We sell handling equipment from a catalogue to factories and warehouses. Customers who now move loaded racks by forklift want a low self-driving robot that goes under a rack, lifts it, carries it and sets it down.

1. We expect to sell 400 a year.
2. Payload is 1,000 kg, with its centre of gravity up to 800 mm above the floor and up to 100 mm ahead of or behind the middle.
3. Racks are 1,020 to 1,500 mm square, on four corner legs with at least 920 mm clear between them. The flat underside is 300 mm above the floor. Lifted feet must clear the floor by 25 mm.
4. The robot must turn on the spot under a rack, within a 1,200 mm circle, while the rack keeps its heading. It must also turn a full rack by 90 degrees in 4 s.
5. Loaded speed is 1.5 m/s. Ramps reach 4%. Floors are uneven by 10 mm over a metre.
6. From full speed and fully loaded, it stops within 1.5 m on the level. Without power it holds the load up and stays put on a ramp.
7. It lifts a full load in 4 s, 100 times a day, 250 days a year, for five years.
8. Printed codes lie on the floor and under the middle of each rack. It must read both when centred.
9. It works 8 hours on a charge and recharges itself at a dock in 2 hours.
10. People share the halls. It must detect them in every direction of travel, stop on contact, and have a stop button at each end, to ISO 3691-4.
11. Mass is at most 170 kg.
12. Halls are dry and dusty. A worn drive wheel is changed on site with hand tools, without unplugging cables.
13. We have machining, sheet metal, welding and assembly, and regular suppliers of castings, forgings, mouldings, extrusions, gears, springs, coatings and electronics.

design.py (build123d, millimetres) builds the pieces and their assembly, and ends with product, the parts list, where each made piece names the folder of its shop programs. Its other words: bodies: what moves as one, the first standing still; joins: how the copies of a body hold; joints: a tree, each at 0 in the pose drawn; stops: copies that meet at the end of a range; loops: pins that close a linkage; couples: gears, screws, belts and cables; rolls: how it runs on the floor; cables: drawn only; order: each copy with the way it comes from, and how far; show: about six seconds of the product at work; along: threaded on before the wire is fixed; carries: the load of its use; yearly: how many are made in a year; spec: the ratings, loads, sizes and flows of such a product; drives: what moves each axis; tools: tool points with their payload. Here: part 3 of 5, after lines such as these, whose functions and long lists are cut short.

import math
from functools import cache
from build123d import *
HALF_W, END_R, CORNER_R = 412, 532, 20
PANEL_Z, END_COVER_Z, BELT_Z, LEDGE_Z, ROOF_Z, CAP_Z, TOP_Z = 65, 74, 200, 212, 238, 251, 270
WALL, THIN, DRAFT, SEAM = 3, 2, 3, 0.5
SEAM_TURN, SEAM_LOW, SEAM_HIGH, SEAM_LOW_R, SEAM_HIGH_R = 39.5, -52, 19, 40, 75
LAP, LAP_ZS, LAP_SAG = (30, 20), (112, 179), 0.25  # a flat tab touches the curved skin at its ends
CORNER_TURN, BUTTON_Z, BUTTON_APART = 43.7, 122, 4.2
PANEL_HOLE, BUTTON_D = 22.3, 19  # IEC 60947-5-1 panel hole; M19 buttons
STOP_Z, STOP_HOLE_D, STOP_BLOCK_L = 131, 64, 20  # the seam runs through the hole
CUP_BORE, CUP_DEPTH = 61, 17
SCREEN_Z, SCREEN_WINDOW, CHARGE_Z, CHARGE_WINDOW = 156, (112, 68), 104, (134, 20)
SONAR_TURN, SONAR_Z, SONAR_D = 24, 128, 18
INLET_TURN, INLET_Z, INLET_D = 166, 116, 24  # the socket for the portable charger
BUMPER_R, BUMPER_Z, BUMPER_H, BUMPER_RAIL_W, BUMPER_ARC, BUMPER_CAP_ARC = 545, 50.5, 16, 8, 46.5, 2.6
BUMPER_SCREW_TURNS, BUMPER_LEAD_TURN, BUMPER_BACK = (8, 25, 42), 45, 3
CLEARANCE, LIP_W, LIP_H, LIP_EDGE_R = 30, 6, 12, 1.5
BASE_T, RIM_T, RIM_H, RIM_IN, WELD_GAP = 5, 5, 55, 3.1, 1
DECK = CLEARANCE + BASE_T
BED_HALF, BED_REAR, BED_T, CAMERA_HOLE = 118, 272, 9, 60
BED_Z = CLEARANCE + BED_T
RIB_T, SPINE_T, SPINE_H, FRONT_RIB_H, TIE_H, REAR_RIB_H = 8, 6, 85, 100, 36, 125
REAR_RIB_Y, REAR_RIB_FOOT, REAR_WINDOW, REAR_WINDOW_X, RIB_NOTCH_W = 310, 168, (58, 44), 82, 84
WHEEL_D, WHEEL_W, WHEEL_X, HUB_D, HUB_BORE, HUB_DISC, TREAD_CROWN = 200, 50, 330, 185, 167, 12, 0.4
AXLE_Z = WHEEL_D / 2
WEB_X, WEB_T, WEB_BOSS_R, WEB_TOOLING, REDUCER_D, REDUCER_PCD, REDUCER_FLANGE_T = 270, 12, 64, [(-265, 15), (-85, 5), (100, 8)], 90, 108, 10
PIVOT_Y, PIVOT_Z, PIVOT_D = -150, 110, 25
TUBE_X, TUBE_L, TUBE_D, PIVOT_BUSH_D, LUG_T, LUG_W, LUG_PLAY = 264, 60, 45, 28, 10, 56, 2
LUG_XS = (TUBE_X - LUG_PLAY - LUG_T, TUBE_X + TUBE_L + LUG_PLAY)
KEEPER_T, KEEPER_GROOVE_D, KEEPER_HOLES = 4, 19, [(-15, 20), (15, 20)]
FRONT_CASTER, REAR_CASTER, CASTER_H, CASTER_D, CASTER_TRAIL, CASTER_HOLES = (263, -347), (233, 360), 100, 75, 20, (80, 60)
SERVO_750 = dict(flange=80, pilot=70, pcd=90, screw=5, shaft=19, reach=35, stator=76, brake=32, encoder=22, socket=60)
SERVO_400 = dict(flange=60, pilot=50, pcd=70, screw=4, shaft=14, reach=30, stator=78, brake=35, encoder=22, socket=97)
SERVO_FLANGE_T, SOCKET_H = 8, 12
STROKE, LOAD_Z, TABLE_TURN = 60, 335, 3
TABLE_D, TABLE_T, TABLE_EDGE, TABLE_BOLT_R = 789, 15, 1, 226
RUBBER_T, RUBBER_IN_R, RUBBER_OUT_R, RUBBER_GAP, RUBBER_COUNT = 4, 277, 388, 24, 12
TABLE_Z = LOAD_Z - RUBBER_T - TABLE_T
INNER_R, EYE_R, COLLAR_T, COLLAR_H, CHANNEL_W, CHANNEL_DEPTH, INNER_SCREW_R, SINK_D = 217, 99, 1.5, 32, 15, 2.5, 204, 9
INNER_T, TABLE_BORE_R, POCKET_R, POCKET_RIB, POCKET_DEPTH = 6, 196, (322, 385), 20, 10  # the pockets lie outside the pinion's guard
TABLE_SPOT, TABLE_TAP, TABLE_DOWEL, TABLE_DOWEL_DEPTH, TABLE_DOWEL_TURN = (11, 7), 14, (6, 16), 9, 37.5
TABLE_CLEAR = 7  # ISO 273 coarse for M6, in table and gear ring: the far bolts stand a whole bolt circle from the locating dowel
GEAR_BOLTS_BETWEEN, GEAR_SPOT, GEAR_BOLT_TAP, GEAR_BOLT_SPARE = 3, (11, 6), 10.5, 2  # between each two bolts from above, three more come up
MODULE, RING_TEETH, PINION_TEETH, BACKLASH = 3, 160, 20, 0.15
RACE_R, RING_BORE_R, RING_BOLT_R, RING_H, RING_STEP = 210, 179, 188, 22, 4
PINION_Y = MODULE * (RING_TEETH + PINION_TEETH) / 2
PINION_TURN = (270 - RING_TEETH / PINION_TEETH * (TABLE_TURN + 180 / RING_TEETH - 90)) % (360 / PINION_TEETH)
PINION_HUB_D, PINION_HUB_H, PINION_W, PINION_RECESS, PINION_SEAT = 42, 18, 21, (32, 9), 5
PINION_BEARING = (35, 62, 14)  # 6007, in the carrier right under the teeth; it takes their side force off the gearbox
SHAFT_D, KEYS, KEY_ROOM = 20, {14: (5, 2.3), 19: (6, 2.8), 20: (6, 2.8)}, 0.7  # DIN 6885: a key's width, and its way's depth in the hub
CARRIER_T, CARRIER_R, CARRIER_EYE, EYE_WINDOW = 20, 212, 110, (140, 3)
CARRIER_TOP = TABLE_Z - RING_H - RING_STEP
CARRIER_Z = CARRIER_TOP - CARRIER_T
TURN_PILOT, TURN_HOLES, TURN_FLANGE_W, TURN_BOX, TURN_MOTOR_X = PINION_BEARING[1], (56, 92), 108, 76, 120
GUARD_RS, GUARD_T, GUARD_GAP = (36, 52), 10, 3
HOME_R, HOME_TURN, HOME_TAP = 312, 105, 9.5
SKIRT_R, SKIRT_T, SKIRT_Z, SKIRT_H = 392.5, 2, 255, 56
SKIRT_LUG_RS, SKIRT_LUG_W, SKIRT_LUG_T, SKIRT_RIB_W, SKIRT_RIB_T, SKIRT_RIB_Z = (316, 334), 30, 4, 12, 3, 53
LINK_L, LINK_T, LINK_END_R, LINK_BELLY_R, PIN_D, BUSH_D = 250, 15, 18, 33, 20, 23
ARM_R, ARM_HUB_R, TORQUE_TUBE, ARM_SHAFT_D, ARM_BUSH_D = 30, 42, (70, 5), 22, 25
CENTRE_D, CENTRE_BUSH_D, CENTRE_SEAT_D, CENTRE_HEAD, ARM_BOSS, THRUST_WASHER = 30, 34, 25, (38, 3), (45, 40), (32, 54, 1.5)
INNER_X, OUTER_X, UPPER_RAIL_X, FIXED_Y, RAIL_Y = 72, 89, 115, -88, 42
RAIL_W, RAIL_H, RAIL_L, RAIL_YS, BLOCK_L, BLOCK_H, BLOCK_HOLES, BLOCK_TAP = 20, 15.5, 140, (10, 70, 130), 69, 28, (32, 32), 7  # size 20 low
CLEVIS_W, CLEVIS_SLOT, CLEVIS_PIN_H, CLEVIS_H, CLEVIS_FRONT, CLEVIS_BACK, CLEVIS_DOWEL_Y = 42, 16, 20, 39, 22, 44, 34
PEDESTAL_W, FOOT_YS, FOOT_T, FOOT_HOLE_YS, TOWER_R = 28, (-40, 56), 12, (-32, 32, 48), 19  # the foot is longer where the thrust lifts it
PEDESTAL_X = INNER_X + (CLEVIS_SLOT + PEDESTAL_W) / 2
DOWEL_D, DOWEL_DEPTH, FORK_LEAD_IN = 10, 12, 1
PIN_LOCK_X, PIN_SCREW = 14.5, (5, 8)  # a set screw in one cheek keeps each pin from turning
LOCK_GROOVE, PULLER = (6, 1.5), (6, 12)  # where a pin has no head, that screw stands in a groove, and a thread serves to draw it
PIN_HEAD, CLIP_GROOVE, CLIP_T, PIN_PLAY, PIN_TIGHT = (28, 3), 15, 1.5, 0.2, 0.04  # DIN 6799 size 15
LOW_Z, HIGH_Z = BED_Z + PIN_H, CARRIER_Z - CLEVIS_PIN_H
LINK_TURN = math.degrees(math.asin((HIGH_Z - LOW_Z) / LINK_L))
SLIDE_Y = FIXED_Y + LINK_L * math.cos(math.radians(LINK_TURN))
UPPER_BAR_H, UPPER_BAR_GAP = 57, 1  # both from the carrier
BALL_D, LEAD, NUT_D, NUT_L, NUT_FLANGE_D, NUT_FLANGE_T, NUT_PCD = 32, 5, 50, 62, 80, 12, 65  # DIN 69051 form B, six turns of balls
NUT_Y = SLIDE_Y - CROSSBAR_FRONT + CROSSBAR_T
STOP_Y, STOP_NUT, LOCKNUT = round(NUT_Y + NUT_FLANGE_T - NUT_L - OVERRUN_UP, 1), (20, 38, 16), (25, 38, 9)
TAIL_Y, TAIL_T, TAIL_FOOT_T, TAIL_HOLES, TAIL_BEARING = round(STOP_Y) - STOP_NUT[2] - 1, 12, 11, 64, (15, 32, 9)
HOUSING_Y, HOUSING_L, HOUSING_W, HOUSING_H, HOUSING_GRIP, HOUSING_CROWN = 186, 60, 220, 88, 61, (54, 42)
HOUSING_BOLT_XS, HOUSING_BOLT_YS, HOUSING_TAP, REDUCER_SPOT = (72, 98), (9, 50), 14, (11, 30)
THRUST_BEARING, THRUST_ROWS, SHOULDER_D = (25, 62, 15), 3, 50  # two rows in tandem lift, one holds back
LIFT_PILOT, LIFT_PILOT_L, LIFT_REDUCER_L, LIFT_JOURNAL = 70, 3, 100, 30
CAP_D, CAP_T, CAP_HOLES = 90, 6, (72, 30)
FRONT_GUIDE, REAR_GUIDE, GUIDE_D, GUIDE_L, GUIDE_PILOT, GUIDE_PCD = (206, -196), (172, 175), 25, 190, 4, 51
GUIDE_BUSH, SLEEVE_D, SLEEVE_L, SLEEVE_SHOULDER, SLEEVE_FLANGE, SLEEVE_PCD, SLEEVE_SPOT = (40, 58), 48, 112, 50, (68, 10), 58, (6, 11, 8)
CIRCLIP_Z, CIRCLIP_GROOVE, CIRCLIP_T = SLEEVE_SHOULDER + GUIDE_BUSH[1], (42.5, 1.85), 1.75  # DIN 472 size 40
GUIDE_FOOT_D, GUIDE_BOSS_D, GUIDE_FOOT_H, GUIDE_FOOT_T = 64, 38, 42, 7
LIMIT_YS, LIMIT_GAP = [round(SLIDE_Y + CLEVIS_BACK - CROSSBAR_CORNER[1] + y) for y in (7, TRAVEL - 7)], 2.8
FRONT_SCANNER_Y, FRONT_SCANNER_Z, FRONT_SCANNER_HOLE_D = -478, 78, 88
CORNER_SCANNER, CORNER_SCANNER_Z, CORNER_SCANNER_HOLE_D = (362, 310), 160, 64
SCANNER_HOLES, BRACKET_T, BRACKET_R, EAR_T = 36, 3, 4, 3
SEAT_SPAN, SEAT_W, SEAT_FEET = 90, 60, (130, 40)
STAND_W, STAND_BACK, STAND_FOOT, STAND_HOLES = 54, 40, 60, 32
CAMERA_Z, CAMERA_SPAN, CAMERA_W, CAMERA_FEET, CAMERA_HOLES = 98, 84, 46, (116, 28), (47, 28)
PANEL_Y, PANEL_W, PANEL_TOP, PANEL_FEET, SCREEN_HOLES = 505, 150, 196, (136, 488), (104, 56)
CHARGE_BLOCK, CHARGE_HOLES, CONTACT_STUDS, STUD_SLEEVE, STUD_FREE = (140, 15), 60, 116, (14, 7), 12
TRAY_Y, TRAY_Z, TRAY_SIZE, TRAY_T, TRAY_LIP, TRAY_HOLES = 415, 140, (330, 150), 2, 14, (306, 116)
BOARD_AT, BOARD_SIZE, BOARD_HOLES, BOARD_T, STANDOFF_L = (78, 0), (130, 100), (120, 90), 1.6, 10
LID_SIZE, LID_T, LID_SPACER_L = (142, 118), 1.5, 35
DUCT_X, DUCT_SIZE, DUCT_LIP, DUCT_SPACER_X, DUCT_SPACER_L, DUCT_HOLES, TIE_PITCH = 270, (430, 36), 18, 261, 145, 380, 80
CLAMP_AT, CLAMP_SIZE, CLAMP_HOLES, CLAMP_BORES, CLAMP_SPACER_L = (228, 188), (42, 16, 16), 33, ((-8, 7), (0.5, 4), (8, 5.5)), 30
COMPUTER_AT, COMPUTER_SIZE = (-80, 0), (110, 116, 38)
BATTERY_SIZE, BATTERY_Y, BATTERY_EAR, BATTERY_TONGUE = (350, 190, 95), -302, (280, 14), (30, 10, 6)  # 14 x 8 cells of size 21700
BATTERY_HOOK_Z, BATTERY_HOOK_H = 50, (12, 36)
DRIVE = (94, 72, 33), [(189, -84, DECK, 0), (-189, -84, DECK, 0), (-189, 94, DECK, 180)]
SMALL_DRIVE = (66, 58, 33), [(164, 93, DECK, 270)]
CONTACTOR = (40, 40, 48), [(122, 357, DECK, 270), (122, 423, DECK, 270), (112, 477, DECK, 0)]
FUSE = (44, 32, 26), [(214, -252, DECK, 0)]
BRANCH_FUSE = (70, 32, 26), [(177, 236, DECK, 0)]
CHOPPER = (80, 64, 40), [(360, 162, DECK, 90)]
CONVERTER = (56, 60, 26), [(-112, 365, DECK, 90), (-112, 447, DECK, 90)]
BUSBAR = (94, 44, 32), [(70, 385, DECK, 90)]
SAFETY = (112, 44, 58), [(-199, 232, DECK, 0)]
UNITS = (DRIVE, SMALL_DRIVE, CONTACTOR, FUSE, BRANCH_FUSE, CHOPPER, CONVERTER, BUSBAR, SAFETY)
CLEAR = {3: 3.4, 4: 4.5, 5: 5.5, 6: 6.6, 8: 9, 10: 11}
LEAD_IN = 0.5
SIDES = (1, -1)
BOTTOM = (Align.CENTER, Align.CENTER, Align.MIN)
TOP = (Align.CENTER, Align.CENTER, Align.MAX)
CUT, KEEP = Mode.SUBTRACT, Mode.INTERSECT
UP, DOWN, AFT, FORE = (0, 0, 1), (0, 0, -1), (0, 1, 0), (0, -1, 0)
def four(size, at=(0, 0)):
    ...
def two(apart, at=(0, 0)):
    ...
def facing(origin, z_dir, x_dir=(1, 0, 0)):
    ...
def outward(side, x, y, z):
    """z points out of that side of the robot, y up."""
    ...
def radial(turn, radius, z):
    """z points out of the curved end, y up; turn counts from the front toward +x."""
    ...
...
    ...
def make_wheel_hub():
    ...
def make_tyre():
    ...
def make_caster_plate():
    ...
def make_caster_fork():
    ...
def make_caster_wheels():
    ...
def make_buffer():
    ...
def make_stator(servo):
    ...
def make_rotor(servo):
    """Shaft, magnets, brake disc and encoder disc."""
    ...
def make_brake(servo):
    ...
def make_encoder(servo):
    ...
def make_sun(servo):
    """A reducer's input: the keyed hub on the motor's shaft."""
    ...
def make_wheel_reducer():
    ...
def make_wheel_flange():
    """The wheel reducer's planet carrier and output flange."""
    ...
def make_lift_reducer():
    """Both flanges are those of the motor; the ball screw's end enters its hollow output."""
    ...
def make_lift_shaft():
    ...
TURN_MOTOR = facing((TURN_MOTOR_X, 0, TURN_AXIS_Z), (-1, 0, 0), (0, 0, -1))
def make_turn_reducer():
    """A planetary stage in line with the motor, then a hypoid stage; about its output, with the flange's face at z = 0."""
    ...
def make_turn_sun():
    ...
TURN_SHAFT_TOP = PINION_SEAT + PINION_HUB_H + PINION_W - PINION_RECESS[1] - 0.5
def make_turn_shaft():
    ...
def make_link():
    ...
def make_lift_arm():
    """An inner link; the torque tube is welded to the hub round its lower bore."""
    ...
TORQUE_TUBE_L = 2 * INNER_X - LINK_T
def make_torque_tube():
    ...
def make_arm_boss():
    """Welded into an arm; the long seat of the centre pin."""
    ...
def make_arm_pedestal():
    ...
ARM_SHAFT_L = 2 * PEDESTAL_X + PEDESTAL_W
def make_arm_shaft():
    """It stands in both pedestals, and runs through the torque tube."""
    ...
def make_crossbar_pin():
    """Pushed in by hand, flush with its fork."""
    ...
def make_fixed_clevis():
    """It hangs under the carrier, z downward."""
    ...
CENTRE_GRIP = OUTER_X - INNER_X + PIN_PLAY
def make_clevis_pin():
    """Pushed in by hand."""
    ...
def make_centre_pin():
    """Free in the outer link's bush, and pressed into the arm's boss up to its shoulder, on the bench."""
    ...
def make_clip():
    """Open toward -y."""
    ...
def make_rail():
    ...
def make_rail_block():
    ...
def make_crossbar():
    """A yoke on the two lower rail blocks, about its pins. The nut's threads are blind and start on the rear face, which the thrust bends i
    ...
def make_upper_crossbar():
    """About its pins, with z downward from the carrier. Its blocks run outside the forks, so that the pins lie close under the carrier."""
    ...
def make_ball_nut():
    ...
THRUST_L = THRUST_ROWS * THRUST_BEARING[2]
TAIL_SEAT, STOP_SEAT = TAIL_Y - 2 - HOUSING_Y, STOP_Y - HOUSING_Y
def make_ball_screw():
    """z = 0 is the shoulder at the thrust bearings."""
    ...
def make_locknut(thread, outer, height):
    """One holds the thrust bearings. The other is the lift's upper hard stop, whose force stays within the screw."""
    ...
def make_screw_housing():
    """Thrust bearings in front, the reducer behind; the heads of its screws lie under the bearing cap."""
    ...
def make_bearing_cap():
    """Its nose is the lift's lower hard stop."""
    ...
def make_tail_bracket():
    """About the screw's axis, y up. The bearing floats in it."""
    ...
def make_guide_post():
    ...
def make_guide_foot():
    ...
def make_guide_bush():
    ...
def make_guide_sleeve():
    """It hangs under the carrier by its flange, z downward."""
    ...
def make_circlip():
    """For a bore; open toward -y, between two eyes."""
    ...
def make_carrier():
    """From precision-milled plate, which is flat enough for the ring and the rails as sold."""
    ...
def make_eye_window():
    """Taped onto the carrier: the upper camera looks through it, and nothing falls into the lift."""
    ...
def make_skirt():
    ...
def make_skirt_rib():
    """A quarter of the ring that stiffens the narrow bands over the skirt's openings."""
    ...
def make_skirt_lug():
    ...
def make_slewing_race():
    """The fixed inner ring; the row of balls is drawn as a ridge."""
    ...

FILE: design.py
def make_slewing_gear():
    mid, r = (RING_H - RING_STEP) / 2, RACE_R + 0.05
    with BuildPart() as ring:
        extrude(gear(RING_TEETH), RING_H - 2, dir=UP)
        Cylinder(TABLE_BOLT_R + 9, RING_H, align=BOTTOM)
        revolve(Plane.XZ * rounded([(0, 0), (r, 0), (r, mid - 4), (r + 4, mid), (r, mid + 4), (r, RING_H), (0, RING_H)], []), Axis.Z, mode=CUT)
        bore(6, TABLE_TAP, spots(HERE, TABLE_BOLTS, RING_H))
        bore(TABLE_CLEAR, RING_H, spots(HERE, GEAR_BOLTS, RING_H))
        bore(*GEAR_SPOT, spots(HERE, GEAR_BOLTS, flip=True))
        bore(TABLE_DOWEL[0], TABLE_DOWEL[1] / 2, spots(HERE, TABLE_DOWELS, RING_H))
    return ring.part


def make_pinion():
    top, seat, shoulder = PINION_HUB_H + PINION_W, PINION_BEARING[0] / 2 + 0.005, CARRIER_T - PINION_SEAT
    with BuildPart() as pinion:
        extrude(Pos(0, 0, PINION_HUB_H) * gear(PINION_TEETH), PINION_W, dir=UP)
        turned((0, 0), (seat - LEAD_IN, 0), (seat, LEAD_IN), (seat, shoulder), (PINION_HUB_D / 2, shoulder), (PINION_HUB_D / 2, PINION_HUB_H), (0, PINION_HUB_H))
        extrude(keyed(), top, dir=UP, mode=CUT)
        bore(*PINION_RECESS, [Pos(0, 0, top)])
        bore(SHAFT_D, top, [Rot(180, 0, 0)], LEAD_IN)
    return pinion.part


def make_pinion_guard():
    """One of two layers that wall the pinion in, up to the ring's teeth; about the pinion."""
    with BuildPart() as guard:
        with BuildSketch() as outline:
            Circle(GUARD_RS[1])
            Circle(GUARD_RS[0], mode=CUT)
            holes(MODULE * (RING_TEETH + 2) + 2 * GUARD_GAP, [(0, -PINION_Y)])
            fillet([v for v in outline.vertices() if v.Y < -1], 2)
            holes(CLEAR[4], GUARD_SCREWS)
        extrude(amount=GUARD_T)
    return guard.part


def table_pocket():
    with BuildSketch() as outline:
        add(sector(*POCKET_R, 360 / RUBBER_COUNT, POCKET_RIB))
        fillet(outline.vertices(), 10)
    return outline.sketch.face()


def make_turntable():
    with BuildPart() as table:
        r = TABLE_D / 2
        turned((TABLE_BORE_R, 0), (r, 0), (r, TABLE_T - TABLE_EDGE), (r - TABLE_EDGE, TABLE_T), (INNER_R + 0.5, TABLE_T), (INNER_R + 0.5, TABLE_T - INNER_T), (TABLE_BORE_R, TABLE_T - INNER_T))
        with BuildSketch():
            with PolarLocations(0, RUBBER_COUNT):
                add(table_pocket())
        extrude(amount=POCKET_DEPTH, mode=CUT)
        bore(TABLE_CLEAR, TABLE_T, spots(HERE, TABLE_BOLTS, TABLE_T))
        bore(*TABLE_SPOT, spots(HERE, TABLE_BOLTS, TABLE_T))
        bore(TABLE_DOWEL[0], TABLE_DOWEL_DEPTH, spots(HERE, TABLE_DOWELS[:1], flip=True), LEAD_IN)
        dowel_slot(TABLE_DOWEL[0], TABLE_DOWEL_DEPTH, TABLE_SLOT)
        bore(4, TABLE_T, spots(HERE, INNER_SCREWS, TABLE_T))
        blind_thread(6, GEAR_BOLT_TAP, spots(HERE, GEAR_BOLTS, flip=True), GEAR_BOLT_SPARE)
        blind_thread(6, HOME_TAP, spots(HERE, [HOME_AT], flip=True))
    return table.part


def make_rubber_pad():
    with BuildPart() as pad:
        with BuildSketch() as outline:
            add(sector(RUBBER_IN_R, RUBBER_OUT_R, 360 / RUBBER_COUNT, RUBBER_GAP))
            fillet(outline.vertices(), 3)
        extrude(amount=RUBBER_T)
    return pad.part


def make_inner_cover():
    with BuildPart() as cover:
        with BuildSketch():
            Circle(INNER_R)
            Circle(EYE_R + COLLAR_T + 0.1, mode=CUT)
        extrude(amount=INNER_T)
        with BuildSketch(Plane.XY.offset(INNER_T)):
            with PolarLocations(INNER_R, 6):
                Rectangle(2 * INNER_R - EYE_R, CHANNEL_W)
        extrude(amount=-CHANNEL_DEPTH, mode=CUT)
        with Locations(*spots(HERE, INNER_SCREWS, INNER_T - CHANNEL_DEPTH)):
            CounterSinkHole(CLEAR[4] / 2, SINK_D / 2, INNER_T, 90)
    return cover.part


def make_eye_collar():
    with BuildPart() as collar:
        turned((EYE_R, 0), (EYE_R + COLLAR_T, 0), (EYE_R + COLLAR_T, COLLAR_H), (EYE_R, COLLAR_H))
    return collar.part


# ---------------------------------------------------------------- brackets and electrics


def make_scanner_seat():
    height = FRONT_SCANNER_Z - DECK
    with BuildPart() as seat:
        add(hat(SEAT_SPAN, height, SEAT_FEET[0] + 16, SEAT_W))
        bore(CLEAR[5], height, spots(HERE, four(SEAT_FEET) + two(SCANNER_HOLES), height))
    return seat.part


def make_scanner_stand():
    """x is the robot's y."""
    height, t = CORNER_SCANNER_Z - DECK, BRACKET_T
    with BuildPart() as stand:
        add(folded([(-STAND_FOOT - 9, t / 2), (-STAND_BACK, t / 2), (-STAND_BACK, height - t / 2), (24, height - t / 2)], t, BRACKET_R, STAND_W))
        bore(CLEAR[5], height, spots(HERE, [(-STAND_FOOT, y) for y, _ in two(STAND_HOLES)] + [(0, y) for y, _ in two(SCANNER_HOLES)], height))
    return stand.part


def make_camera_bracket():
    height = CAMERA_Z - BED_Z
    with BuildPart() as bracket:
        add(hat(CAMERA_SPAN, height, CAMERA_FEET[0] + 16, CAMERA_W))
        bore(CLEAR[5], height, spots(HERE, four(CAMERA_FEET), height))
        bore(CLEAR[3], BRACKET_T, spots(HERE, CAMERA_SCREWS, height))
    return bracket.part


def make_rear_panel():
    """Carries the touchscreen and the charging contacts; x is the robot's y."""
    t, foot = BRACKET_T, PANEL_FEET[1] - PANEL_Y
    face = lambda points, z: [outward(1, t / 2, y, z + dz - DECK) for y, dz in points]
    with BuildPart() as panel:
        add(folded([(foot - 9, t / 2), (0, t / 2), (0, PANEL_TOP - DECK)], t, BRACKET_R, PANEL_W))
        bore(CLEAR[5], t, spots(HERE, [(foot, y) for y, _ in two(PANEL_FEET[0])], t))
        bore(CLEAR[4], t, face(four(SCREEN_HOLES), SCREEN_Z) + face(two(CHARGE_HOLES), CHARGE_Z))
        bore(30, t, face([(0, 10)], SCREEN_Z))
        bore(STUD_SLEEVE[0] + 0.5, t, face(two(CONTACT_STUDS), CHARGE_Z))
    return panel.part


def channel(size, lip):
    """Sheet of the tray's thickness, along x, with both edges turned up."""
    length, width = size
    y = (width - TRAY_T) / 2
    return Rot(0, 0, 90) * folded([(-y, lip), (-y, TRAY_T / 2), (y, TRAY_T / 2), (y, lip)], TRAY_T, TRAY_T, length)


def make_tray():
    with BuildPart() as tray:
        add(channel(TRAY_SIZE, TRAY_LIP))
        bore(CLEAR[5], TRAY_T, spots(HERE, four(TRAY_HOLES), TRAY_T))
        bore(4.2, TRAY_T, spots(HERE, four(BOARD_HOLES, BOARD_AT), TRAY_T))
        bore(6.4, TRAY_T, spots(HERE, COMPUTER_SCREWS, TRAY_T))
    return tray.part


def make_cable_duct():
    """It takes the harness past the lift, over a wheel motor; each pair of holes is for a tie."""
    with BuildPart() as duct:
        add(channel(DUCT_SIZE, DUCT_LIP))
        bore(CLEAR[5], TRAY_T, spots(HERE, two(DUCT_HOLES, (0, DUCT_X - DUCT_SPACER_X)), TRAY_T))
        bore(5, TRAY_T, spots(HERE, [(k * TIE_PITCH, s * 7) for k in range(-2, 3) for s in SIDES], TRAY_T))
    return duct.part


def make_cable_clamp():
    """One at each end of the loop that takes three leads up to the carrier."""
    with BuildPart() as clamp:
        Box(*CLAMP_SIZE, align=BOTTOM)
        bore(CLEAR[4], CLAMP_SIZE[2], spots(HERE, two(CLAMP_HOLES), CLAMP_SIZE[2]))
        for x, d in CLAMP_BORES:
            bore(d, CLAMP_SIZE[1], [facing((x, CLAMP_SIZE[1] / 2, CLAMP_SIZE[2] / 2), AFT)])
    return clamp.part


def make_board_lid():
    """A roof for the control board, which lies under the gap round the turntable."""
    with BuildPart() as lid:
        with BuildSketch():
            RectangleRounded(*LID_SIZE, 5)
            holes(CLEAR[3], four(BOARD_HOLES))
        extrude(amount=LID_T)
    return lid.part


def make_control_board():
    with BuildPart() as board:
        with BuildSketch():
            Rectangle(*BOARD_SIZE)
            holes(3.2, four(BOARD_HOLES))
        extrude(amount=BOARD_T)
    return board.part


def make_unit(size, sockets, fins=0, edge=3):
    """A bought unit's case with two ears, and its sockets (x, y, diameter) on top."""
    length, width, height = size
    with BuildPart() as unit:
        with BuildSketch():
            RectangleRounded(length + 24, width, 4)
            holes(CLEAR[5], ears(size))
        extrude(amount=EAR_T)
        with BuildSketch():
            RectangleRounded(length, width - 2, edge)
        extrude(amount=height)
        if fins:
            with Locations((0, -width / 4, height)), GridLocations((length - 10) / fins, 0, fins, 1):
                Box((length - 10) / fins / 2, width / 2, 6, align=TOP, mode=CUT)
        for x, y, d in sockets:
            with Locations((x, y, height)):
                Cylinder(d / 2, 6, align=BOTTOM)
    return unit.part


def row(count, pitch, y, d):
    return [((k - (count - 1) / 2) * pitch, y, d) for k in range(count)]


BATTERY_SOCKETS = [(148, 78, 18), (122, 78, 18), (-155, 78, 12)]  # plugs for plus, minus, and CAN with the on-off button
DRIVE_SOCKETS = row(6, 15, 18, 12)  # supply, motor and brake, encoder, CAN in, CAN out, encoder output
SMALL_DRIVE_SOCKETS = row(5, 12.5, 16, 10)  # the same, without the last
CONTACTOR_SOCKETS = [(-10, 0, 11), (10, 0, 11), (0, 13, 6)]
FUSE_SOCKETS = row(2, 22, 0, 11)
BRANCH_SOCKETS = row(5, 13.5, 0, 11)  # the battery passed on to K2; dock; portable charger; converters; the battery
CHOPPER_SOCKETS = [(26, 18, 12), (8, 18, 8)]  # supply, thermal contact
SOCKETS_24, SOCKETS_12 = row(5, 11, 15, 8), row(2, 22, 15, 8)  # plus and minus in, two outputs, the input passed on; two-pole input, output
BUSBAR_SOCKETS = row(5, 18, 10, 12) + row(5, 18, -10, 12)  # 2 to 5 minus, 10 plus, the others fused two-pole outlets
SAFETY_SOCKETS = row(8, 13.5, 10, 8) + row(8, 13.5, -10, 8)
COMPUTER_SOCKETS = [facing((x, COMPUTER_SIZE[1] / 2 + 3, 24), AFT) for x, _, _ in row(8, 13, 0, 0)]
ANTENNAS = [(44, -46), (44, 20)]
BOARD_PLUGS, PLUG_H = [(x, y) for x, y, _ in row(8, 13.5, -40, 0) + row(7, 15, 40, 0)], 7
FRONT_SCANNER_SOCKETS = [outward(s, SEAT_SPAN / 2 + 3, 30, 24) for s in SIDES]  # safety outputs, Ethernet
CORNER_SCANNER_SOCKETS = [facing((x, -40, 20), FORE) for x, _ in two(18)]  # safety outputs, Ethernet
CAMERA_SOCKET = facing((0, -25, 18), FORE)


def make_battery():
    """Two tongues go under the hooks on the front rib, and two screws hold the front ear; the handle is at the front."""
    width, length, height = BATTERY_SIZE
    with BuildPart() as battery:
        with BuildSketch():
            RectangleRounded(width, length, 8)
        extrude(amount=height)
        with Locations((0, -length / 2, 0)):
            Box(BATTERY_EAR[0] + 20, BATTERY_EAR[1], EAR_T, align=(Align.CENTER, Align.MAX, Align.MIN))
        bore(CLEAR[5], EAR_T, spots(Pos(0, -BATTERY_Y, 0), BATTERY_SCREWS, EAR_T))
        with Locations(*((s * (BED_HALF + SPINE_T / 2), length / 2, BATTERY_HOOK_Z - 0.5) for s in SIDES)):
            Box(*BATTERY_TONGUE, align=(Align.CENTER, Align.MIN, Align.MAX))
        with Locations((0, -length / 2, height - 20)):
            Box(130, 14, 22, align=(Align.CENTER, Align.MAX, Align.CENTER))
            Box(110, 10, 22, align=(Align.CENTER, Align.MAX, Align.CENTER), mode=CUT)
        for x, y, d in BATTERY_SOCKETS:
            with Locations((x, y, height)):
                Cylinder(d / 2, 6, align=BOTTOM)
    return battery.part


def make_computer():
    with BuildPart() as computer:
        add(make_unit(COMPUTER_SIZE, [], 12))
        with Locations(*COMPUTER_SOCKETS):
            Box(10, 10, 4, align=TOP)
    return computer.part


def make_antenna():
    with BuildPart() as antenna:
        turned((0, 0), (5, 0), (5, 12), (4, 26), (0, 26))
    return antenna.part


def make_front_scanner():
    with BuildPart() as scanner:
        with BuildSketch():
            with Locations((0, 10)):
                RectangleRounded(SEAT_SPAN - 2, 100, 14)
        extrude(amount=48)
        turned((0, 48), (38, 48), (38, 52), (35, 52), (28, 84), (25, 87), (0, 87))
        with Locations(*FRONT_SCANNER_SOCKETS):
            Cylinder(6, 4, align=TOP)
        bore(5, 9, spots(HERE, two(SCANNER_HOLES), flip=True))
    return scanner.part


def make_corner_scanner():
    with BuildPart() as scanner:
        turned((0, 0), (37, 0), (37, 42), (30, 46), (30, 50), (28.5, 52), (27.5, 75), (26, 76.5), (0, 76.5))
        with Locations(*CORNER_SCANNER_SOCKETS):
            Cylinder(6, 8, align=TOP)
        bore(5, 9, spots(HERE, two(SCANNER_HOLES), flip=True))
    return scanner.part


def make_camera():
    with BuildPart() as camera:
        with BuildSketch():
            RectangleRounded(CAMERA_HOLES[0] + 7, 38, 3)
            holes(CLEAR[3], CAMERA_SCREWS)
            holes(3, CAMERA_TAPS)
        extrude(amount=6)
        Box(38, 38, 30, align=BOTTOM)
        turned((0, 30), (12, 30), (12, 42), (22, 42), (22, 50), (14, 50), (12, 47), (0, 47))
        with Locations(CAMERA_SOCKET):
            Cylinder(5, 6, align=TOP)
    return camera.part


def make_touchscreen():
    with BuildPart() as screen:
        with BuildSketch():
            RectangleRounded(SCREEN_WINDOW[0] + 8, SCREEN_WINDOW[1] + 8, 4)
        extrude(amount=16)
        with Locations((0, 0, 16)):
            Box(96, 54, 0.6, align=TOP, mode=CUT)
        bore(4, 8, spots(HERE, four(SCREEN_HOLES), flip=True))
    return screen.part


def make_charging_block():
    """Its sleeves take the studs through the steel panel, and the cable lugs bear on their ends."""
    (width, height), (d, length) = CHARGE_BLOCK, STUD_SLEEVE
    with BuildPart() as block:
        with BuildSketch():
            RectangleRounded(width, CHARGE_WINDOW[1] + 2, 3)
        extrude(amount=height)
        with Locations(*two(CONTACT_STUDS)):
            Cylinder(d / 2, length, align=TOP)
        bore(4, 8, spots(HERE, two(CHARGE_HOLES), flip=True))
        bore(6, height + length, spots(HERE, two(CONTACT_STUDS), height))
    return block.part


def make_charging_contact():
    with BuildPart() as contact:
        with BuildSketch():
            with Locations((-19, 0)):
                RectangleRounded(50, 14, 3)
        extrude(amount=6)
        Cylinder(3, CHARGE_BLOCK[1] + STUD_SLEEVE[1] + STUD_FREE, align=TOP)
    return contact.part


def make_charging_socket():
    """With its cap shut; z = 0 is the face of the cover."""
    r = INLET_D / 2
    with BuildPart() as socket:
        turned((0, -26), (r - 1.5, -26), (r - 1.5, -14), (r, -14), (r, 0), (r + 4, 0), (r + 4, 2), (r + 2, 2), (r + 2, 5), (r + 1, 6), (0, 6))
    return socket.part

def make_stop_button():
    """z = 0 is the face of the panel."""
    with BuildPart() as button:
        turned((0, -14), (11, -14), (11, 0), (14.5, 0), (14.5, 6), (10, 6), (10, 10), (20, 10), (20, 17), (18.5, 19.5), (12, 21), (0, 21.5))
    return button.part


def make_stop_contacts():
    with BuildPart() as contacts:
        turned((11, 0), (15, 0), (15, -STOP_BLOCK_L), (0, -STOP_BLOCK_L), (0, -13), (11, -13))
    return contacts.part


def make_push_button():
    with BuildPart() as button:
        turned((0, -24), (7, -24), (7, -16), (BUTTON_D / 2, -16), (BUTTON_D / 2, 0), (11, 0), (11, 1), (9.5, 2.5), (8, 2.5), (8, 1.6), (7, 1.6), (7, 2.4), (0, 2.4))
    return button.part


def make_sonar():
    with BuildPart() as sonar:
        turned((0, -20), (SONAR_D / 2 - 1, -20), (SONAR_D / 2 - 1, -14), (SONAR_D / 2, -14), (SONAR_D / 2, 0), (11.5, 0), (10.5, 1.8), (0, 1.8))
    return sonar.part


def make_proximity_switch():
    """M12 x 1; its face is at z = 0."""
    with BuildPart() as switch:
        turned((0, 0), (5.4, 0), (6, -0.6), (6, -40), (4, -40), (4, -46), (0, -46))
    return switch.part


# ---------------------------------------------------------------- standard parts

# head diameter, head height, key
CAP_HEADS = {3: (5.5, 3, 2.5), 4: (7, 4, 3), 5: (8.5, 5, 4), 6: (10, 6, 5), 8: (13, 8, 6), 10: (16, 10, 8)}
BUTTON_HEADS = {3: (5.7, 1.65, 2), 4: (7.6, 2.2, 2.5), 5: (9.5, 2.75, 3), 6: (10.5, 3.3, 4), 8: (14, 4.4, 5)}


def shank(d, length):
    return [(0, -length), (0.4 * d, -length), (d / 2, 0.1 * d - length)]


def key_socket(key, top, depth):
    with BuildSketch(Plane.XY.offset(top)) as hexagon:
        RegularPolygon(key / 2, 6, major_radius=False)
    extrude(hexagon.sketch, depth, dir=DOWN, mode=CUT)


@cache
def make_cap_screw(d, length):
    head, high, key = CAP_HEADS[d]
    with BuildPart() as screw:
        turned(*shank(d, length), (d / 2, 0), (head / 2, 0), (head / 2, 0.9 * high), (0.45 * head, high), (0, high))
        key_socket(key, high, 0.55 * high)
    return screw.part


@cache
def make_button_screw(d, length):
    head, high, key = BUTTON_HEADS[d]
    with BuildPart() as screw:
        turned(*shank(d, length), (d / 2, 0), (head / 2, 0), (head / 2, 0.15 * high), (0.44 * head, 0.45 * high), (0.33 * head, 0.8 * high), (0.2 * head, high), (0, high))
        key_socket(key, high, 0.65 * high)
    return screw.part


def make_sunk_screw():
    with BuildPart() as screw:
        turned(*shank(4, 12), (2, -2.48), (4.48, 0), (0, 0))
        key_socket(2.5, 0, 1.8)
    return screw.part


def make_tapping_screw():
    with BuildPart() as screw:
        turned((0, -9.5), (0.3, -9.5), (1.45, -7.2), (1.45, 0), (2.75, 0), (2.75, 1.4), (1.8, 2.4), (0, 2.4))
    return screw.part


def make_ring(inner, outer, height):
    with BuildPart() as ring:
        turned((inner / 2, 0), (outer / 2, 0), (outer / 2, height), (inner / 2, height))
    return ring.part


def make_pinion_race(outer):
    """A ring of the pinion's bearing; the row of balls is drawn as a ridge."""
    bore_d, outer_d, width = PINION_BEARING
    r, back = (bore_d + outer_d) / 4 - 2 + 0.1 * outer, (outer_d if outer else bore_d) / 2
    with BuildPart() as race:
        turned((back, 0), (r, 0), (r, width / 2 - 3), (r + 3, width / 2), (r, width / 2 + 3), (r, width), (back, width))
    return race.part


def make_pivot_bush():
    inner = PIVOT_D / 2
    with BuildPart() as bush:
        turned((inner, -20), (PIVOT_BUSH_D / 2, -20), (PIVOT_BUSH_D / 2, 0), (17.5, 0), (17.5, 1.5), (inner, 1.5))
    return bush.part


def make_grommet():
    """z = 0 is the inner face of the rim."""
    with BuildPart() as grommet:
        turned((1.6, -1.5), (4.5, -1.5), (4.5, -0.05), (2.8, -0.05), (2.8, RIM_T + BUMPER_BACK - 0.5), (1.6, RIM_T + BUMPER_BACK - 0.5))
    return grommet.part


def make_dowel(d=DOWEL_D, length=20):
    r, end = d / 2, d / 10
    with BuildPart() as dowel:
        turned((0, 0), (r - end, 0), (r, end), (r, length - end), (r - end, length), (0, length))
    return dowel.part


def make_set_screw(d, length):
    with BuildPart() as screw:
        turned(*shank(d, length), (d / 2, 0), (0, 0))
        key_socket(d / 2, 0, 2)
    return screw.part


def make_nut(d, across, height):
    with BuildPart() as nut:
        with BuildSketch():
            RegularPolygon(across / 2, 6, major_radius=False)
            Circle(d / 2, mode=CUT)
        extrude(amount=height)
    return nut.part


def make_clinch_nut():
    with BuildPart() as nut:
        turned((2.5, -0.9), (3.2, -0.9), (3.2, 0), (4.35, 0), (4.35, 2), (2.5, 2))
    return nut.part


def make_spacer(d, across, length, stud):
    with BuildPart() as spacer:
        with BuildSketch():
            RegularPolygon(across / 2, 6, major_radius=False)
        extrude(amount=length)
        Cylinder(d / 2, stud, align=TOP)
        bore(d, 12, [Pos(0, 0, length)])
    return spacer.part


# ---------------------------------------------------------------- where the pieces stand; of a pair, the one at +x (the robot's left) comes first


def lengthwise(side, x, thickness, y, z):
    """For a plate along the robot, whose inner face lies at x."""
    return facing((side * x - thickness * (side < 0), y, z), (1, 0, 0), AFT)


def on_screw(y):
    """On the lift screw's axis; z points aft."""
    return facing((0, y, LOW_Z), AFT, (-1, 0, 0))


def link_place(side, x, turn):
    return lengthwise(side, x - LINK_T / 2, LINK_T, (FIXED_Y + SLIDE_Y) / 2, (LOW_Z + HIGH_Z) / 2) * Rot(0, 0, turn)


def lap_place(end, side, z):
    """For a tab across a seam, against the inner face of the skin; z points out."""
    frame = seam_frame(end, side)
    across = SEAM_LOW + (SEAM_HIGH - SEAM_LOW) * (z - END_COVER_Z) / (BELT_Z - END_COVER_Z)
    ray = Axis((frame * Pos(-end * side * across, z, 0)).position, Plane(frame).z_dir)
    spot, normal = max(hull(WALL + LAP_SAG).find_intersection_points(ray), key=lambda hit: hit[0].dot(ray.direction))
    return facing(spot - normal * WALL, normal, Vector(UP).cross(normal))


# at the stop buttons the cups' flanges stand for the lower tabs
LAPS = [lap_place(end, side, z) for end in (-1, 1) for side in SIDES for z in LAP_ZS[end != side:]]
WHEEL_MOTORS = [outward(s, WEB_X - REDUCER_FLANGE_T, 0, AXLE_Z) for s in SIDES]
WHEELS = [outward(s, WHEEL_X - WHEEL_W / 2, 0, AXLE_Z) for s in SIDES]
OUTER_LUGS = [outward(s, LUG_XS[1] + LUG_T, PIVOT_Y, PIVOT_Z) for s in SIDES]
CASTERS = spots(HERE, FRONT_CASTERS + REAR_CASTERS, CASTER_H)
CASTER_PLATES = [caster * Rot(0, 0, turn) for caster, turn in zip(CASTERS, (90, 90, 0, 0))]
STRAP_PLACE = facing((0, REAR_RIB_Y + RIB_T, STRAP_Z), AFT, (-1, 0, 0))
LIFT_MOTOR = facing((0, HOUSING_Y + HOUSING_L + LIFT_REDUCER_L, LOW_Z), FORE)
LIFT_SERVO = LIFT_MOTOR * Rot(0, 0, 90)
TURN_REDUCER = Pos(0, PINION_Y, CARRIER_Z)
TURN_SERVO = TURN_REDUCER * TURN_MOTOR
PINION = TURN_REDUCER * Rot(0, 0, PINION_TURN)
BIG_SERVOS = [*WHEEL_MOTORS, LIFT_SERVO]
PEDESTALS = [Pos(s * PEDESTAL_X, FIXED_Y, BED_Z) for s in SIDES]
FIXED_CLEVISES = [Pos(s * OUTER_X, FIXED_Y, CARRIER_Z) * Rot(180, 0, 0) for s in SIDES]
RAILS = [Pos(s * OUTER_X, RAIL_Y, BED_Z) for s in SIDES] + [Pos(s * UPPER_RAIL_X, RAIL_Y, CARRIER_Z) * HANGING for s in SIDES]
BLOCKS = [rail * Pos(0, SLIDE_Y - RAIL_Y, 0) for rail in RAILS]
ARMS, LINKS = [link_place(s, INNER_X, LINK_TURN) for s in SIDES], [link_place(s, OUTER_X, -LINK_TURN) for s in SIDES]
CENTRE = ((FIXED_Y + SLIDE_Y) / 2, (LOW_Z + HIGH_Z) / 2)
# the upper crossbar's pins go in from the middle of the robot, the others from outside
CLEVIS_PINS = [outward(-s, -OUTER_X - CLEVIS_W / 2, FIXED_Y, HIGH_Z) for s in SIDES]
CROSSBAR_PINS = [outward(s, OUTER_X + CLEVIS_W / 2, SLIDE_Y, LOW_Z) for s in SIDES] + [outward(-s, CLEVIS_W / 2 - INNER_X, SLIDE_Y, HIGH_Z) for s in SIDES]
IN_GROOVE = PIN_SCREW[1] - LOCK_GROOVE[1]
PIN_LOCKS = [*spots(HERE, two(2 * PEDESTAL_X, (0, FIXED_Y)), LOW_Z + ARM_SHAFT_D / 2 + IN_GROOVE), *spots(HERE, two(2 * (OUTER_X + PIN_LOCK_X), (0, SLIDE_Y)), LOW_Z + PIN_D / 2 + IN_GROOVE),
             *(clevis * Pos(PIN_LOCK_X, 0, CLEVIS_PIN_H + PIN_D / 2 + PIN_SCREW[1]) for clevis in FIXED_CLEVISES),
             *(facing((s * (INNER_X - PIN_LOCK_X), SLIDE_Y - PIN_D / 2 - IN_GROOVE, HIGH_Z), FORE) for s in SIDES)]
DOWELS = [*PEDESTALS, *(clevis * Pos(0, CLEVIS_DOWEL_Y) for clevis in FIXED_CLEVISES), *spots(Pos(0, HOUSING_Y, BED_Z), HOUSING_DOWELS), *spots(HERE, RING_DOWELS, CARRIER_TOP)]
CENTRE_PINS = [outward(-s, -INNER_X - LINK_T / 2 - CENTRE_GRIP, *CENTRE) for s in SIDES]
SLEEVES = spots(HERE, GUIDES, CARRIER_Z, True)
HOUSING_FRONT = facing((0, HOUSING_Y, LOW_Z), FORE)
TABLE = Pos(0, 0, TABLE_Z) * Rot(0, 0, TABLE_TURN)
TRAY = Pos(0, TRAY_Y, TRAY_Z)
BOARD = TRAY * Pos(*BOARD_AT, STANDOFF_L)
COMPUTER_PLACE = TRAY * Pos(0, 0, TRAY_T) * COMPUTER
FRONT_SCANNER = Pos(0, FRONT_SCANNER_Y, FRONT_SCANNER_Z)
REAR_SCANNERS = spots(HERE, CORNER_SCANNERS, CORNER_SCANNER_Z)
CAMERAS = [Pos(0, 0, CAMERA_Z), Pos(0, 0, CAMERA_Z - BRACKET_T) * HANGING]
SCREEN, CHARGER = (facing((0, PANEL_Y + BRACKET_T / 2, z), AFT, (-1, 0, 0)) for z in (SCREEN_Z, CHARGE_Z))
BUTTONS = [radial(s * BUTTON_APART / 2 - CORNER_TURN, BUTTON_PLATE_R, BUTTON_Z) for s in SIDES]
LIMITS = [outward(-1, -OUTER_X - CLEVIS_W / 2 - LIMIT_GAP, y, LOW_Z) for y in LIMIT_YS]
HOME = Pos(*HOME_AT, TABLE_Z - 5.5)
BUMPERS = [Location((0, 0, BUMPER_Z), (0, 0, turn)) for turn in (0, 180)]
SIDE_BUMPERS = [Location((s * (HALF_W - RIM_IN), 0, BUMPER_Z), (0, 0, 180 * (s < 0))) for s in SIDES]
HALVES = [Rot(0, 0, turn) for turn in (0, 180)]
BATTERY = Pos(0, BATTERY_Y, DECK)
CLAMPS = [Pos(*CLAMP_AT, DECK), Pos(*CLAMP_AT, CARRIER_Z - CLAMP_SPACER_L - CLAMP_SIZE[2])]
LID = BOARD * Pos(0, 0, BOARD_T + LID_SPACER_L)


def copies(piece, places):
    return [place * piece for place in places]


if __name__ == "__main__":
    assembly = Compound(children=[
        Pos(0, 0, CLEARANCE) * make_base_plate(),  # Base plate-1
        Pos(0, 0, CLEARANCE) * make_lift_bed(),  # Lift bed-1
        Pos(0, 0, CLEARANCE) * make_lip_bar(),  # Lip bar-1
        Pos(0, 0, DECK) * make_rim(),  # Rim-1
        *copies(make_spine_rib(), [lengthwise(s, BED_HALF, SPINE_T, 0, DECK) for s in SIDES]),  # Spine rib
        facing((0, PIVOT_Y + RIB_T / 2, DECK), FORE) * make_front_rib(),  # Front rib-1
        facing((0, REAR_RIB_Y + RIB_T, DECK), FORE) * make_rear_rib(),  # Rear rib-1
        STRAP_PLACE * make_rib_strap(),  # Rib strap-1
        *copies(make_cap_screw(8, 16), spots(STRAP_PLACE, STRAP_HOLES, RIB_T)),  # Strap bolt
        *copies(make_battery_hook(), [lengthwise(s, BED_HALF, SPINE_T, 0, DECK + BATTERY_HOOK_Z) for s in SIDES]),  # Battery hook
        *copies(make_stop_bracket(), [Rot(0, 0, end + SEAM_TURN - 90) * Pos(END_R - CUP_DEPTH - THIN, 0) for end in (0, 180)]),  # Stop bracket
        *copies(make_caster_bridge(), [Location((x, y, DECK), (0, 0, 90)) for x, y in REAR_CASTERS]),  # Caster bridge
        *copies(make_pivot_lug(), [outward(s, x, PIVOT_Y, PIVOT_Z) for x in LUG_XS for s in SIDES]),  # Pivot lug
        *copies(make_cover_post(), [Location((x, y, CLEARANCE), (0, 0, 180 * (x < 0))) for x, y in COVER_POSTS]),  # Cover post
        *copies(make_buffer(), spots(HERE, BUFFERS, DECK)),  # Buffer
        *copies(make_rocker_web(), [lengthwise(s, WEB_X, WEB_T, 0, AXLE_Z) for s in SIDES]),  # Rocker web
        *copies(make_caster_pad(), CASTER_PLATES[:2]),  # Caster pad
        *copies(make_pivot_tube(), [outward(s, TUBE_X, PIVOT_Y, PIVOT_Z) for s in SIDES]),  # Pivot tube
        *copies(make_pivot_bush(), [place for s in SIDES for place in (outward(s, TUBE_X + TUBE_L, PIVOT_Y, PIVOT_Z), outward(-s, -TUBE_X, PIVOT_Y, PIVOT_Z))]),  # Pivot bush
        *copies(make_pivot_pin(), [outward(s, LUG_XS[0], PIVOT_Y, PIVOT_Z) for s in SIDES]),  # Pivot pin
        *copies(make_keeper_plate(), OUTER_LUGS),  # Keeper plate
        *copies(make_cap_screw(6, 12), [spot for lug in OUTER_LUGS for spot in spots(lug, KEEPER_HOLES, KEEPER_T)]),  # Keeper screw
        *copies(make_wheel_reducer(), WHEEL_MOTORS),  # Wheel reducer
        *copies(make_sun(SERVO_750), WHEEL_MOTORS),  # Wheel reducer input
        *copies(make_wheel_flange(), WHEEL_MOTORS),  # Wheel reducer output
        *copies(make_cap_screw(6, 20), [spot for motor in WHEEL_MOTORS for spot in spots(motor, REDUCER_HOLES, flip=True)]),  # Wheel reducer screw
        *copies(make_stator(SERVO_750), BIG_SERVOS),  # Servo stator
        *copies(make_rotor(SERVO_750), BIG_SERVOS),  # Servo rotor
        *copies(make_brake(SERVO_750), BIG_SERVOS),  # Servo brake
        *copies(make_encoder(SERVO_750), BIG_SERVOS),  # Servo encoder
        *copies(make_cap_screw(5, 16), [spot for motor in BIG_SERVOS for spot in spots(motor, servo_holes(SERVO_750), -SERVO_FLANGE_T, True)]),  # Servo screw
        *copies(make_wheel_hub(), WHEELS),  # Wheel hub
        *copies(make_tyre(), WHEELS),  # Tyre
        *copies(make_cap_screw(6, 20), [spot for wheel in WHEELS for spot in spots(wheel, WHEEL_BOLTS, WHEEL_W)]),  # Wheel bolt
        *copies(make_caster_plate(), CASTER_PLATES),  # Caster plate
        *copies(make_caster_fork(), CASTERS),  # Caster fork
        *copies(make_caster_wheels(), [caster * outward(1, 0, CASTER_TRAIL, CASTER_D / 2 - CASTER_H) for caster in CASTERS]),  # Caster wheels
        *copies(make_button_screw(8, 16), [spot for plate in CASTER_PLATES for spot in spots(plate, four(CASTER_HOLES), -6, True)]),  # Caster bolt
        *copies(make_rail(), RAILS),  # Rail
        *copies(make_cap_screw(5, 16), [spot for rail in RAILS for spot in spots(rail, [(0, y) for y in RAIL_YS], RAIL_H - 8.5)]),  # Rail screw
        *copies(make_rail_block(), BLOCKS),  # Rail block
        Pos(0, SLIDE_Y, LOW_Z) * make_crossbar(),  # Crossbar-1
        Pos(0, SLIDE_Y, CARRIER_Z) * HANGING * make_upper_crossbar(),  # Upper crossbar-1
        *copies(make_cap_screw(5, 45), [spot for block in BLOCKS[:2] for spot in spots(block, four(BLOCK_HOLES), BLOCK_H + CLEVIS_H)]),  # Slide screw
        *copies(make_cap_screw(5, 35), [spot for block in BLOCKS[2:] for spot in spots(block, four(BLOCK_HOLES), UPPER_BAR_H)]),  # Upper slide screw
        *copies(make_arm_pedestal(), PEDESTALS),  # Arm pedestal
        *copies(make_fixed_clevis(), FIXED_CLEVISES),  # Fixed clevis
        *copies(make_cap_screw(8, 20), [spot for pedestal in PEDESTALS for spot in spots(pedestal, FOOT_HOLES, FOOT_T)]),  # Pedestal bolt
        *copies(make_cap_screw(5, 50), [spot for clevis in FIXED_CLEVISES for spot in spots(clevis, four(BLOCK_HOLES), CLEVIS_H)]),  # Carrier bolt
        *copies(make_dowel(), [place * Pos(0, 0, -9) for place in DOWELS]),  # Dowel
        *copies(make_lift_arm(), ARMS),  # Lift arm
        outward(1, -TORQUE_TUBE_L / 2, FIXED_Y, LOW_Z) * make_torque_tube(),  # Torque tube-1
        outward(1, ARM_SHAFT_L / 2, FIXED_Y, LOW_Z) * make_arm_shaft(),  # Arm shaft-1
        *copies(make_ring(ARM_SHAFT_D, ARM_BUSH_D, LINK_T), [arm * Pos(-LINK_L / 2, 0) for arm in ARMS]),  # Arm bush
        *copies(make_arm_boss(), [outward(s, INNER_X + LINK_T / 2 - ARM_BOSS[1], *CENTRE) for s in SIDES]),  # Arm boss
        *copies(make_link(), LINKS),  # Link
        *copies(make_ring(PIN_D, BUSH_D, LINK_T), [arm * Pos(LINK_L / 2, 0) for arm in ARMS] + [spot for link in LINKS for spot in spots(link, two(LINK_L))]),  # Link bush
        *copies(make_ring(CENTRE_D, CENTRE_BUSH_D, LINK_T), LINKS),  # Centre bush
        *copies(make_ring(*THRUST_WASHER), [outward(s, INNER_X + LINK_T / 2, *CENTRE) for s in SIDES]),  # Thrust washer
        *copies(make_clevis_pin(), CLEVIS_PINS),  # Clevis pin
        *copies(make_crossbar_pin(), CROSSBAR_PINS),  # Crossbar pin
        *copies(make_set_screw(*PIN_SCREW), PIN_LOCKS),  # Pin screw
        *copies(make_centre_pin(), CENTRE_PINS),  # Centre pin
        *copies(make_clip(), [pin * Location((0, 0, CLEVIS_W + PIN_PLAY), (0, 0, turn)) for pin, turn in zip(CLEVIS_PINS, (-90, 90))]),  # Clip
        on_screw(NUT_Y) * make_ball_nut(),  # Ball nut-1
        *copies(make_cap_screw(8, 30), spots(on_screw(NUT_Y), NUT_HOLES, NUT_FLANGE_T)),  # Ball nut screw
        on_screw(HOUSING_Y) * make_ball_screw(),  # Ball screw-1
        Pos(0, HOUSING_Y, BED_Z) * make_screw_housing(),  # Screw housing-1
        *copies(make_cap_screw(8, 70), spots(Pos(0, HOUSING_Y, BED_Z), HOUSING_BOLTS, HOUSING_GRIP)),  # Housing bolt
        *copies(make_ring(THRUST_BEARING[0], 42, THRUST_BEARING[2]), [on_screw(HOUSING_Y + k * THRUST_BEARING[2]) for k in range(THRUST_ROWS)]),  # Thrust inner ring
        *copies(make_ring(42, *THRUST_BEARING[1:]), [on_screw(HOUSING_Y + k * THRUST_BEARING[2]) for k in range(THRUST_ROWS)]),  # Thrust outer ring
        on_screw(HOUSING_Y + THRUST_L) * make_locknut(*LOCKNUT),  # Locknut-1
        on_screw(STOP_Y - STOP_NUT[2]) * make_locknut(*STOP_NUT),  # Stop nut-1
        HOUSING_FRONT * make_bearing_cap(),  # Bearing cap-1
        *copies(make_cap_screw(6, 16), spots(HOUSING_FRONT, four(CAP_HOLES), CAP_T)),  # Cap screw
        on_screw(TAIL_Y - TAIL_T) * make_tail_bracket(),  # Tail bracket-1
        on_screw(HOUSING_Y + TAIL_SEAT - TAIL_BEARING[2]) * make_ring(TAIL_BEARING[0], 20.4, TAIL_BEARING[2]),  # Tail inner ring-1
        on_screw(HOUSING_Y + TAIL_SEAT - TAIL_BEARING[2]) * make_ring(20.4, *TAIL_BEARING[1:]),  # Tail outer ring-1
        *copies(make_cap_screw(6, 20), spots(HERE, TAIL_SCREWS, BED_Z + TAIL_FOOT_T)),  # Tail screw
        LIFT_MOTOR * make_lift_reducer(),  # Lift reducer-1
        LIFT_SERVO * make_sun(SERVO_750),  # Lift reducer input-1
        LIFT_MOTOR * Rot(0, 0, 180) * make_lift_shaft(),  # Lift reducer output-1

        *copies(make_cap_screw(6, 40), spots(HOUSING_FRONT, LIFT_HOLES, -REDUCER_SPOT[1])),  # Lift reducer screw
        *copies(make_guide_foot(), spots(HERE, GUIDES, BED_Z)),  # Guide foot
        *copies(make_guide_post(), spots(HERE, GUIDES, BED_Z - GUIDE_PILOT)),  # Guide post
        *copies(make_cap_screw(5, 16), spots(HERE, GUIDE_SCREWS, BED_Z + GUIDE_FOOT_T)),  # Guide foot screw
        *copies(make_guide_sleeve(), SLEEVES),  # Guide sleeve
        *copies(make_guide_bush(), [sleeve * Pos(0, 0, SLEEVE_SHOULDER) for sleeve in SLEEVES]),  # Guide bush
        *copies(make_circlip(), [sleeve * Pos(0, 0, CIRCLIP_Z) for sleeve in SLEEVES]),  # Circlip
        *copies(make_cap_screw(5, 20), spots(HERE, SLEEVE_SCREWS, CARRIER_TOP - SLEEVE_SPOT[2])),  # Guide bush screw
        Pos(0, 0, CARRIER_Z) * make_carrier(),  # Carrier-1
        Pos(0, 0, CARRIER_TOP) * make_eye_window(),  # Eye window-1
        Pos(0, 0, SKIRT_Z) * make_skirt(),  # Skirt-1
        *copies(make_skirt_lug(), [Location((0, 0, CARRIER_TOP), (0, 0, 45 + 90 * k)) for k in range(4)]),  # Skirt lug
        *copies(make_skirt_rib(), [Location((0, 0, SKIRT_Z + SKIRT_RIB_Z), (0, 0, 90 * k)) for k in range(4)]),  # Skirt rib
        *copies(make_cap_screw(5, 12), spots(HERE, SKIRT_SCREWS, CARRIER_TOP + SKIRT_LUG_T)),  # Skirt screw
        TURN_REDUCER * make_turn_reducer(),  # Turn reducer-1
        TURN_SERVO * make_turn_sun(),  # Turn reducer input-1
        PINION * make_turn_shaft(),  # Turn reducer output-1
        *copies(make_cap_screw(6, 20), spots(TURN_REDUCER, four(TURN_HOLES), -8, True)),  # Turn reducer screw
        TURN_SERVO * make_stator(SERVO_400),  # Turn servo stator-1
        TURN_SERVO * make_rotor(SERVO_400),  # Turn servo rotor-1
        TURN_SERVO * make_brake(SERVO_400),  # Turn servo brake-1
        TURN_SERVO * make_encoder(SERVO_400),  # Turn servo encoder-1
        *copies(make_cap_screw(4, 16), spots(TURN_SERVO, servo_holes(SERVO_400), -SERVO_FLANGE_T, True)),  # Turn servo screw
        PINION * Pos(0, 0, PINION_SEAT) * make_pinion(),  # Pinion-1
        TURN_REDUCER * Pos(0, 0, CARRIER_T - PINION_BEARING[2]) * make_pinion_race(False),  # Pinion inner ring-1
        TURN_REDUCER * Pos(0, 0, CARRIER_T - PINION_BEARING[2]) * make_pinion_race(True),  # Pinion outer ring-1
        PINION * Pos(0, 0, TURN_SHAFT_TOP + 0.5) * make_ring(6.4, 30, 2.5),  # Pinion washer-1
        PINION * Pos(0, 0, TURN_SHAFT_TOP + 3) * make_cap_screw(6, 16),  # Pinion screw-1
        *copies(make_pinion_guard(), [Pos(0, PINION_Y, CARRIER_TOP + k * GUARD_T) for k in (0, 1)]),  # Pinion guard
        *copies(make_button_screw(4, 30), spots(Pos(0, PINION_Y, CARRIER_TOP), GUARD_SCREWS, 2 * GUARD_T)),  # Pinion guard screw
        Pos(0, 0, CARRIER_TOP) * make_slewing_race(),  # Slewing race-1
        *copies(make_cap_screw(8, 40), spots(HERE, RING_BOLTS, CARRIER_TOP + RING_H)),  # Race bolt
        TABLE * Pos(0, 0, -RING_H) * make_slewing_gear(),  # Slewing gear-1
        *copies(make_dowel(*TABLE_DOWEL), spots(TABLE, TABLE_DOWELS, -TABLE_DOWEL[1] / 2)),  # Table dowel
        *copies(make_cap_screw(6, 20), spots(TABLE, TABLE_BOLTS, TABLE_T - TABLE_SPOT[1])),  # Table bolt
        *copies(make_cap_screw(6, 25), spots(TABLE, GEAR_BOLTS, GEAR_SPOT[1] - RING_H, True)),  # Gear bolt
        TABLE * make_turntable(),  # Turntable-1
        *copies(make_button_screw(6, 8), spots(TABLE, [HOME_AT], flip=True)),  # Home target
        *copies(make_rubber_pad(), [TABLE * Location((0, 0, TABLE_T), (0, 0, (k + 0.5) * 360 / RUBBER_COUNT)) for k in range(RUBBER_COUNT)]),  # Rubber pad
        TABLE * Pos(0, 0, TABLE_T - INNER_T) * make_inner_cover(),  # Inner cover-1
        TABLE * Pos(0, 0, TABLE_T - CHANNEL_DEPTH - COLLAR_H) * make_eye_collar(),  # Eye collar-1
        *copies(make_sunk_screw(), spots(TABLE, INNER_SCREWS, TABLE_T - CHANNEL_DEPTH - 0.02)),  # Inner cover screw
        *copies(make_proximity_switch(), [*LIMITS, HOME]),  # Proximity switch
        *copies(make_nut(12, 18, 6), [outward(1, BED_HALF + SPINE_T, y, LOW_Z) for y in LIMIT_YS] + spots(HERE, [HOME_AT], CARRIER_TOP)),  # Switch nut
        BATTERY * make_battery(),  # Battery-1
        *copies(make_cap_screw(5, 8), spots(HERE, BATTERY_SCREWS, DECK + EAR_T)),  # Battery screw
        *copies(make_unit(DRIVE[0], DRIVE_SOCKETS, 9), stands(DRIVE)),  # Servo drive
        *copies(make_unit(SMALL_DRIVE[0], SMALL_DRIVE_SOCKETS, 7), stands(SMALL_DRIVE)),  # Turn servo drive
        stands(CONTACTOR)[0] * make_unit(CONTACTOR[0], CONTACTOR_SOCKETS, edge=18),  # Precharge contactor-1
        *copies(make_unit(CONTACTOR[0], CONTACTOR_SOCKETS, edge=18), stands(CONTACTOR)[1:]),  # Contactor
        *copies(make_unit(FUSE[0], FUSE_SOCKETS), stands(FUSE)),  # Main fuse
        *copies(make_unit(BRANCH_FUSE[0], BRANCH_SOCKETS), stands(BRANCH_FUSE)),  # Branch fuse
        *copies(make_unit(CHOPPER[0], CHOPPER_SOCKETS, 8), stands(CHOPPER)),  # Brake chopper
        stands(CONVERTER)[0] * make_unit(CONVERTER[0], SOCKETS_24, 6),  # Converter 24 V-1
        stands(CONVERTER)[1] * make_unit(CONVERTER[0], SOCKETS_12, 5),  # Converter 12 V-1
        *copies(make_unit(BUSBAR[0], BUSBAR_SOCKETS), stands(BUSBAR)),  # Distribution block
        *copies(make_unit(SAFETY[0], SAFETY_SOCKETS), stands(SAFETY)),  # Safety controller
        *copies(make_cap_screw(5, 8), ear_places(*UNITS)),  # Unit screw
        *copies(make_spacer(5, 10, DUCT_SPACER_L, BASE_T), spots(HERE, DUCT_SCREWS, DECK)),  # Duct spacer
        *copies(make_cable_duct(), [Location((s * DUCT_X, 0, DECK + DUCT_SPACER_L), (0, 0, s * 90)) for s in SIDES]),  # Cable duct
        *copies(make_button_screw(5, 8), spots(HERE, DUCT_SCREWS, DECK + DUCT_SPACER_L + TRAY_T)),  # Duct screw
        *copies(make_spacer(4, 7, CLAMP_SPACER_L, 8), spots(HERE, CLAMP_SCREWS, CARRIER_Z, True)),  # Clamp spacer
        *copies(make_cable_clamp(), CLAMPS),  # Cable clamp
        *copies(make_cap_screw(4, 20), spots(CLAMPS[0], two(CLAMP_HOLES), CLAMP_SIZE[2]) + spots(CLAMPS[1], two(CLAMP_HOLES), flip=True)),  # Clamp screw
        Pos(0, 0, BED_Z) * make_camera_bracket(),  # Camera bracket-1
        *copies(make_camera(), CAMERAS),  # Code camera
        *copies(make_cap_screw(3, 14), spots(CAMERAS[0], CAMERA_SCREWS, 6)),  # Camera screw
        Pos(0, FRONT_SCANNER_Y, DECK) * make_scanner_seat(),  # Scanner seat-1
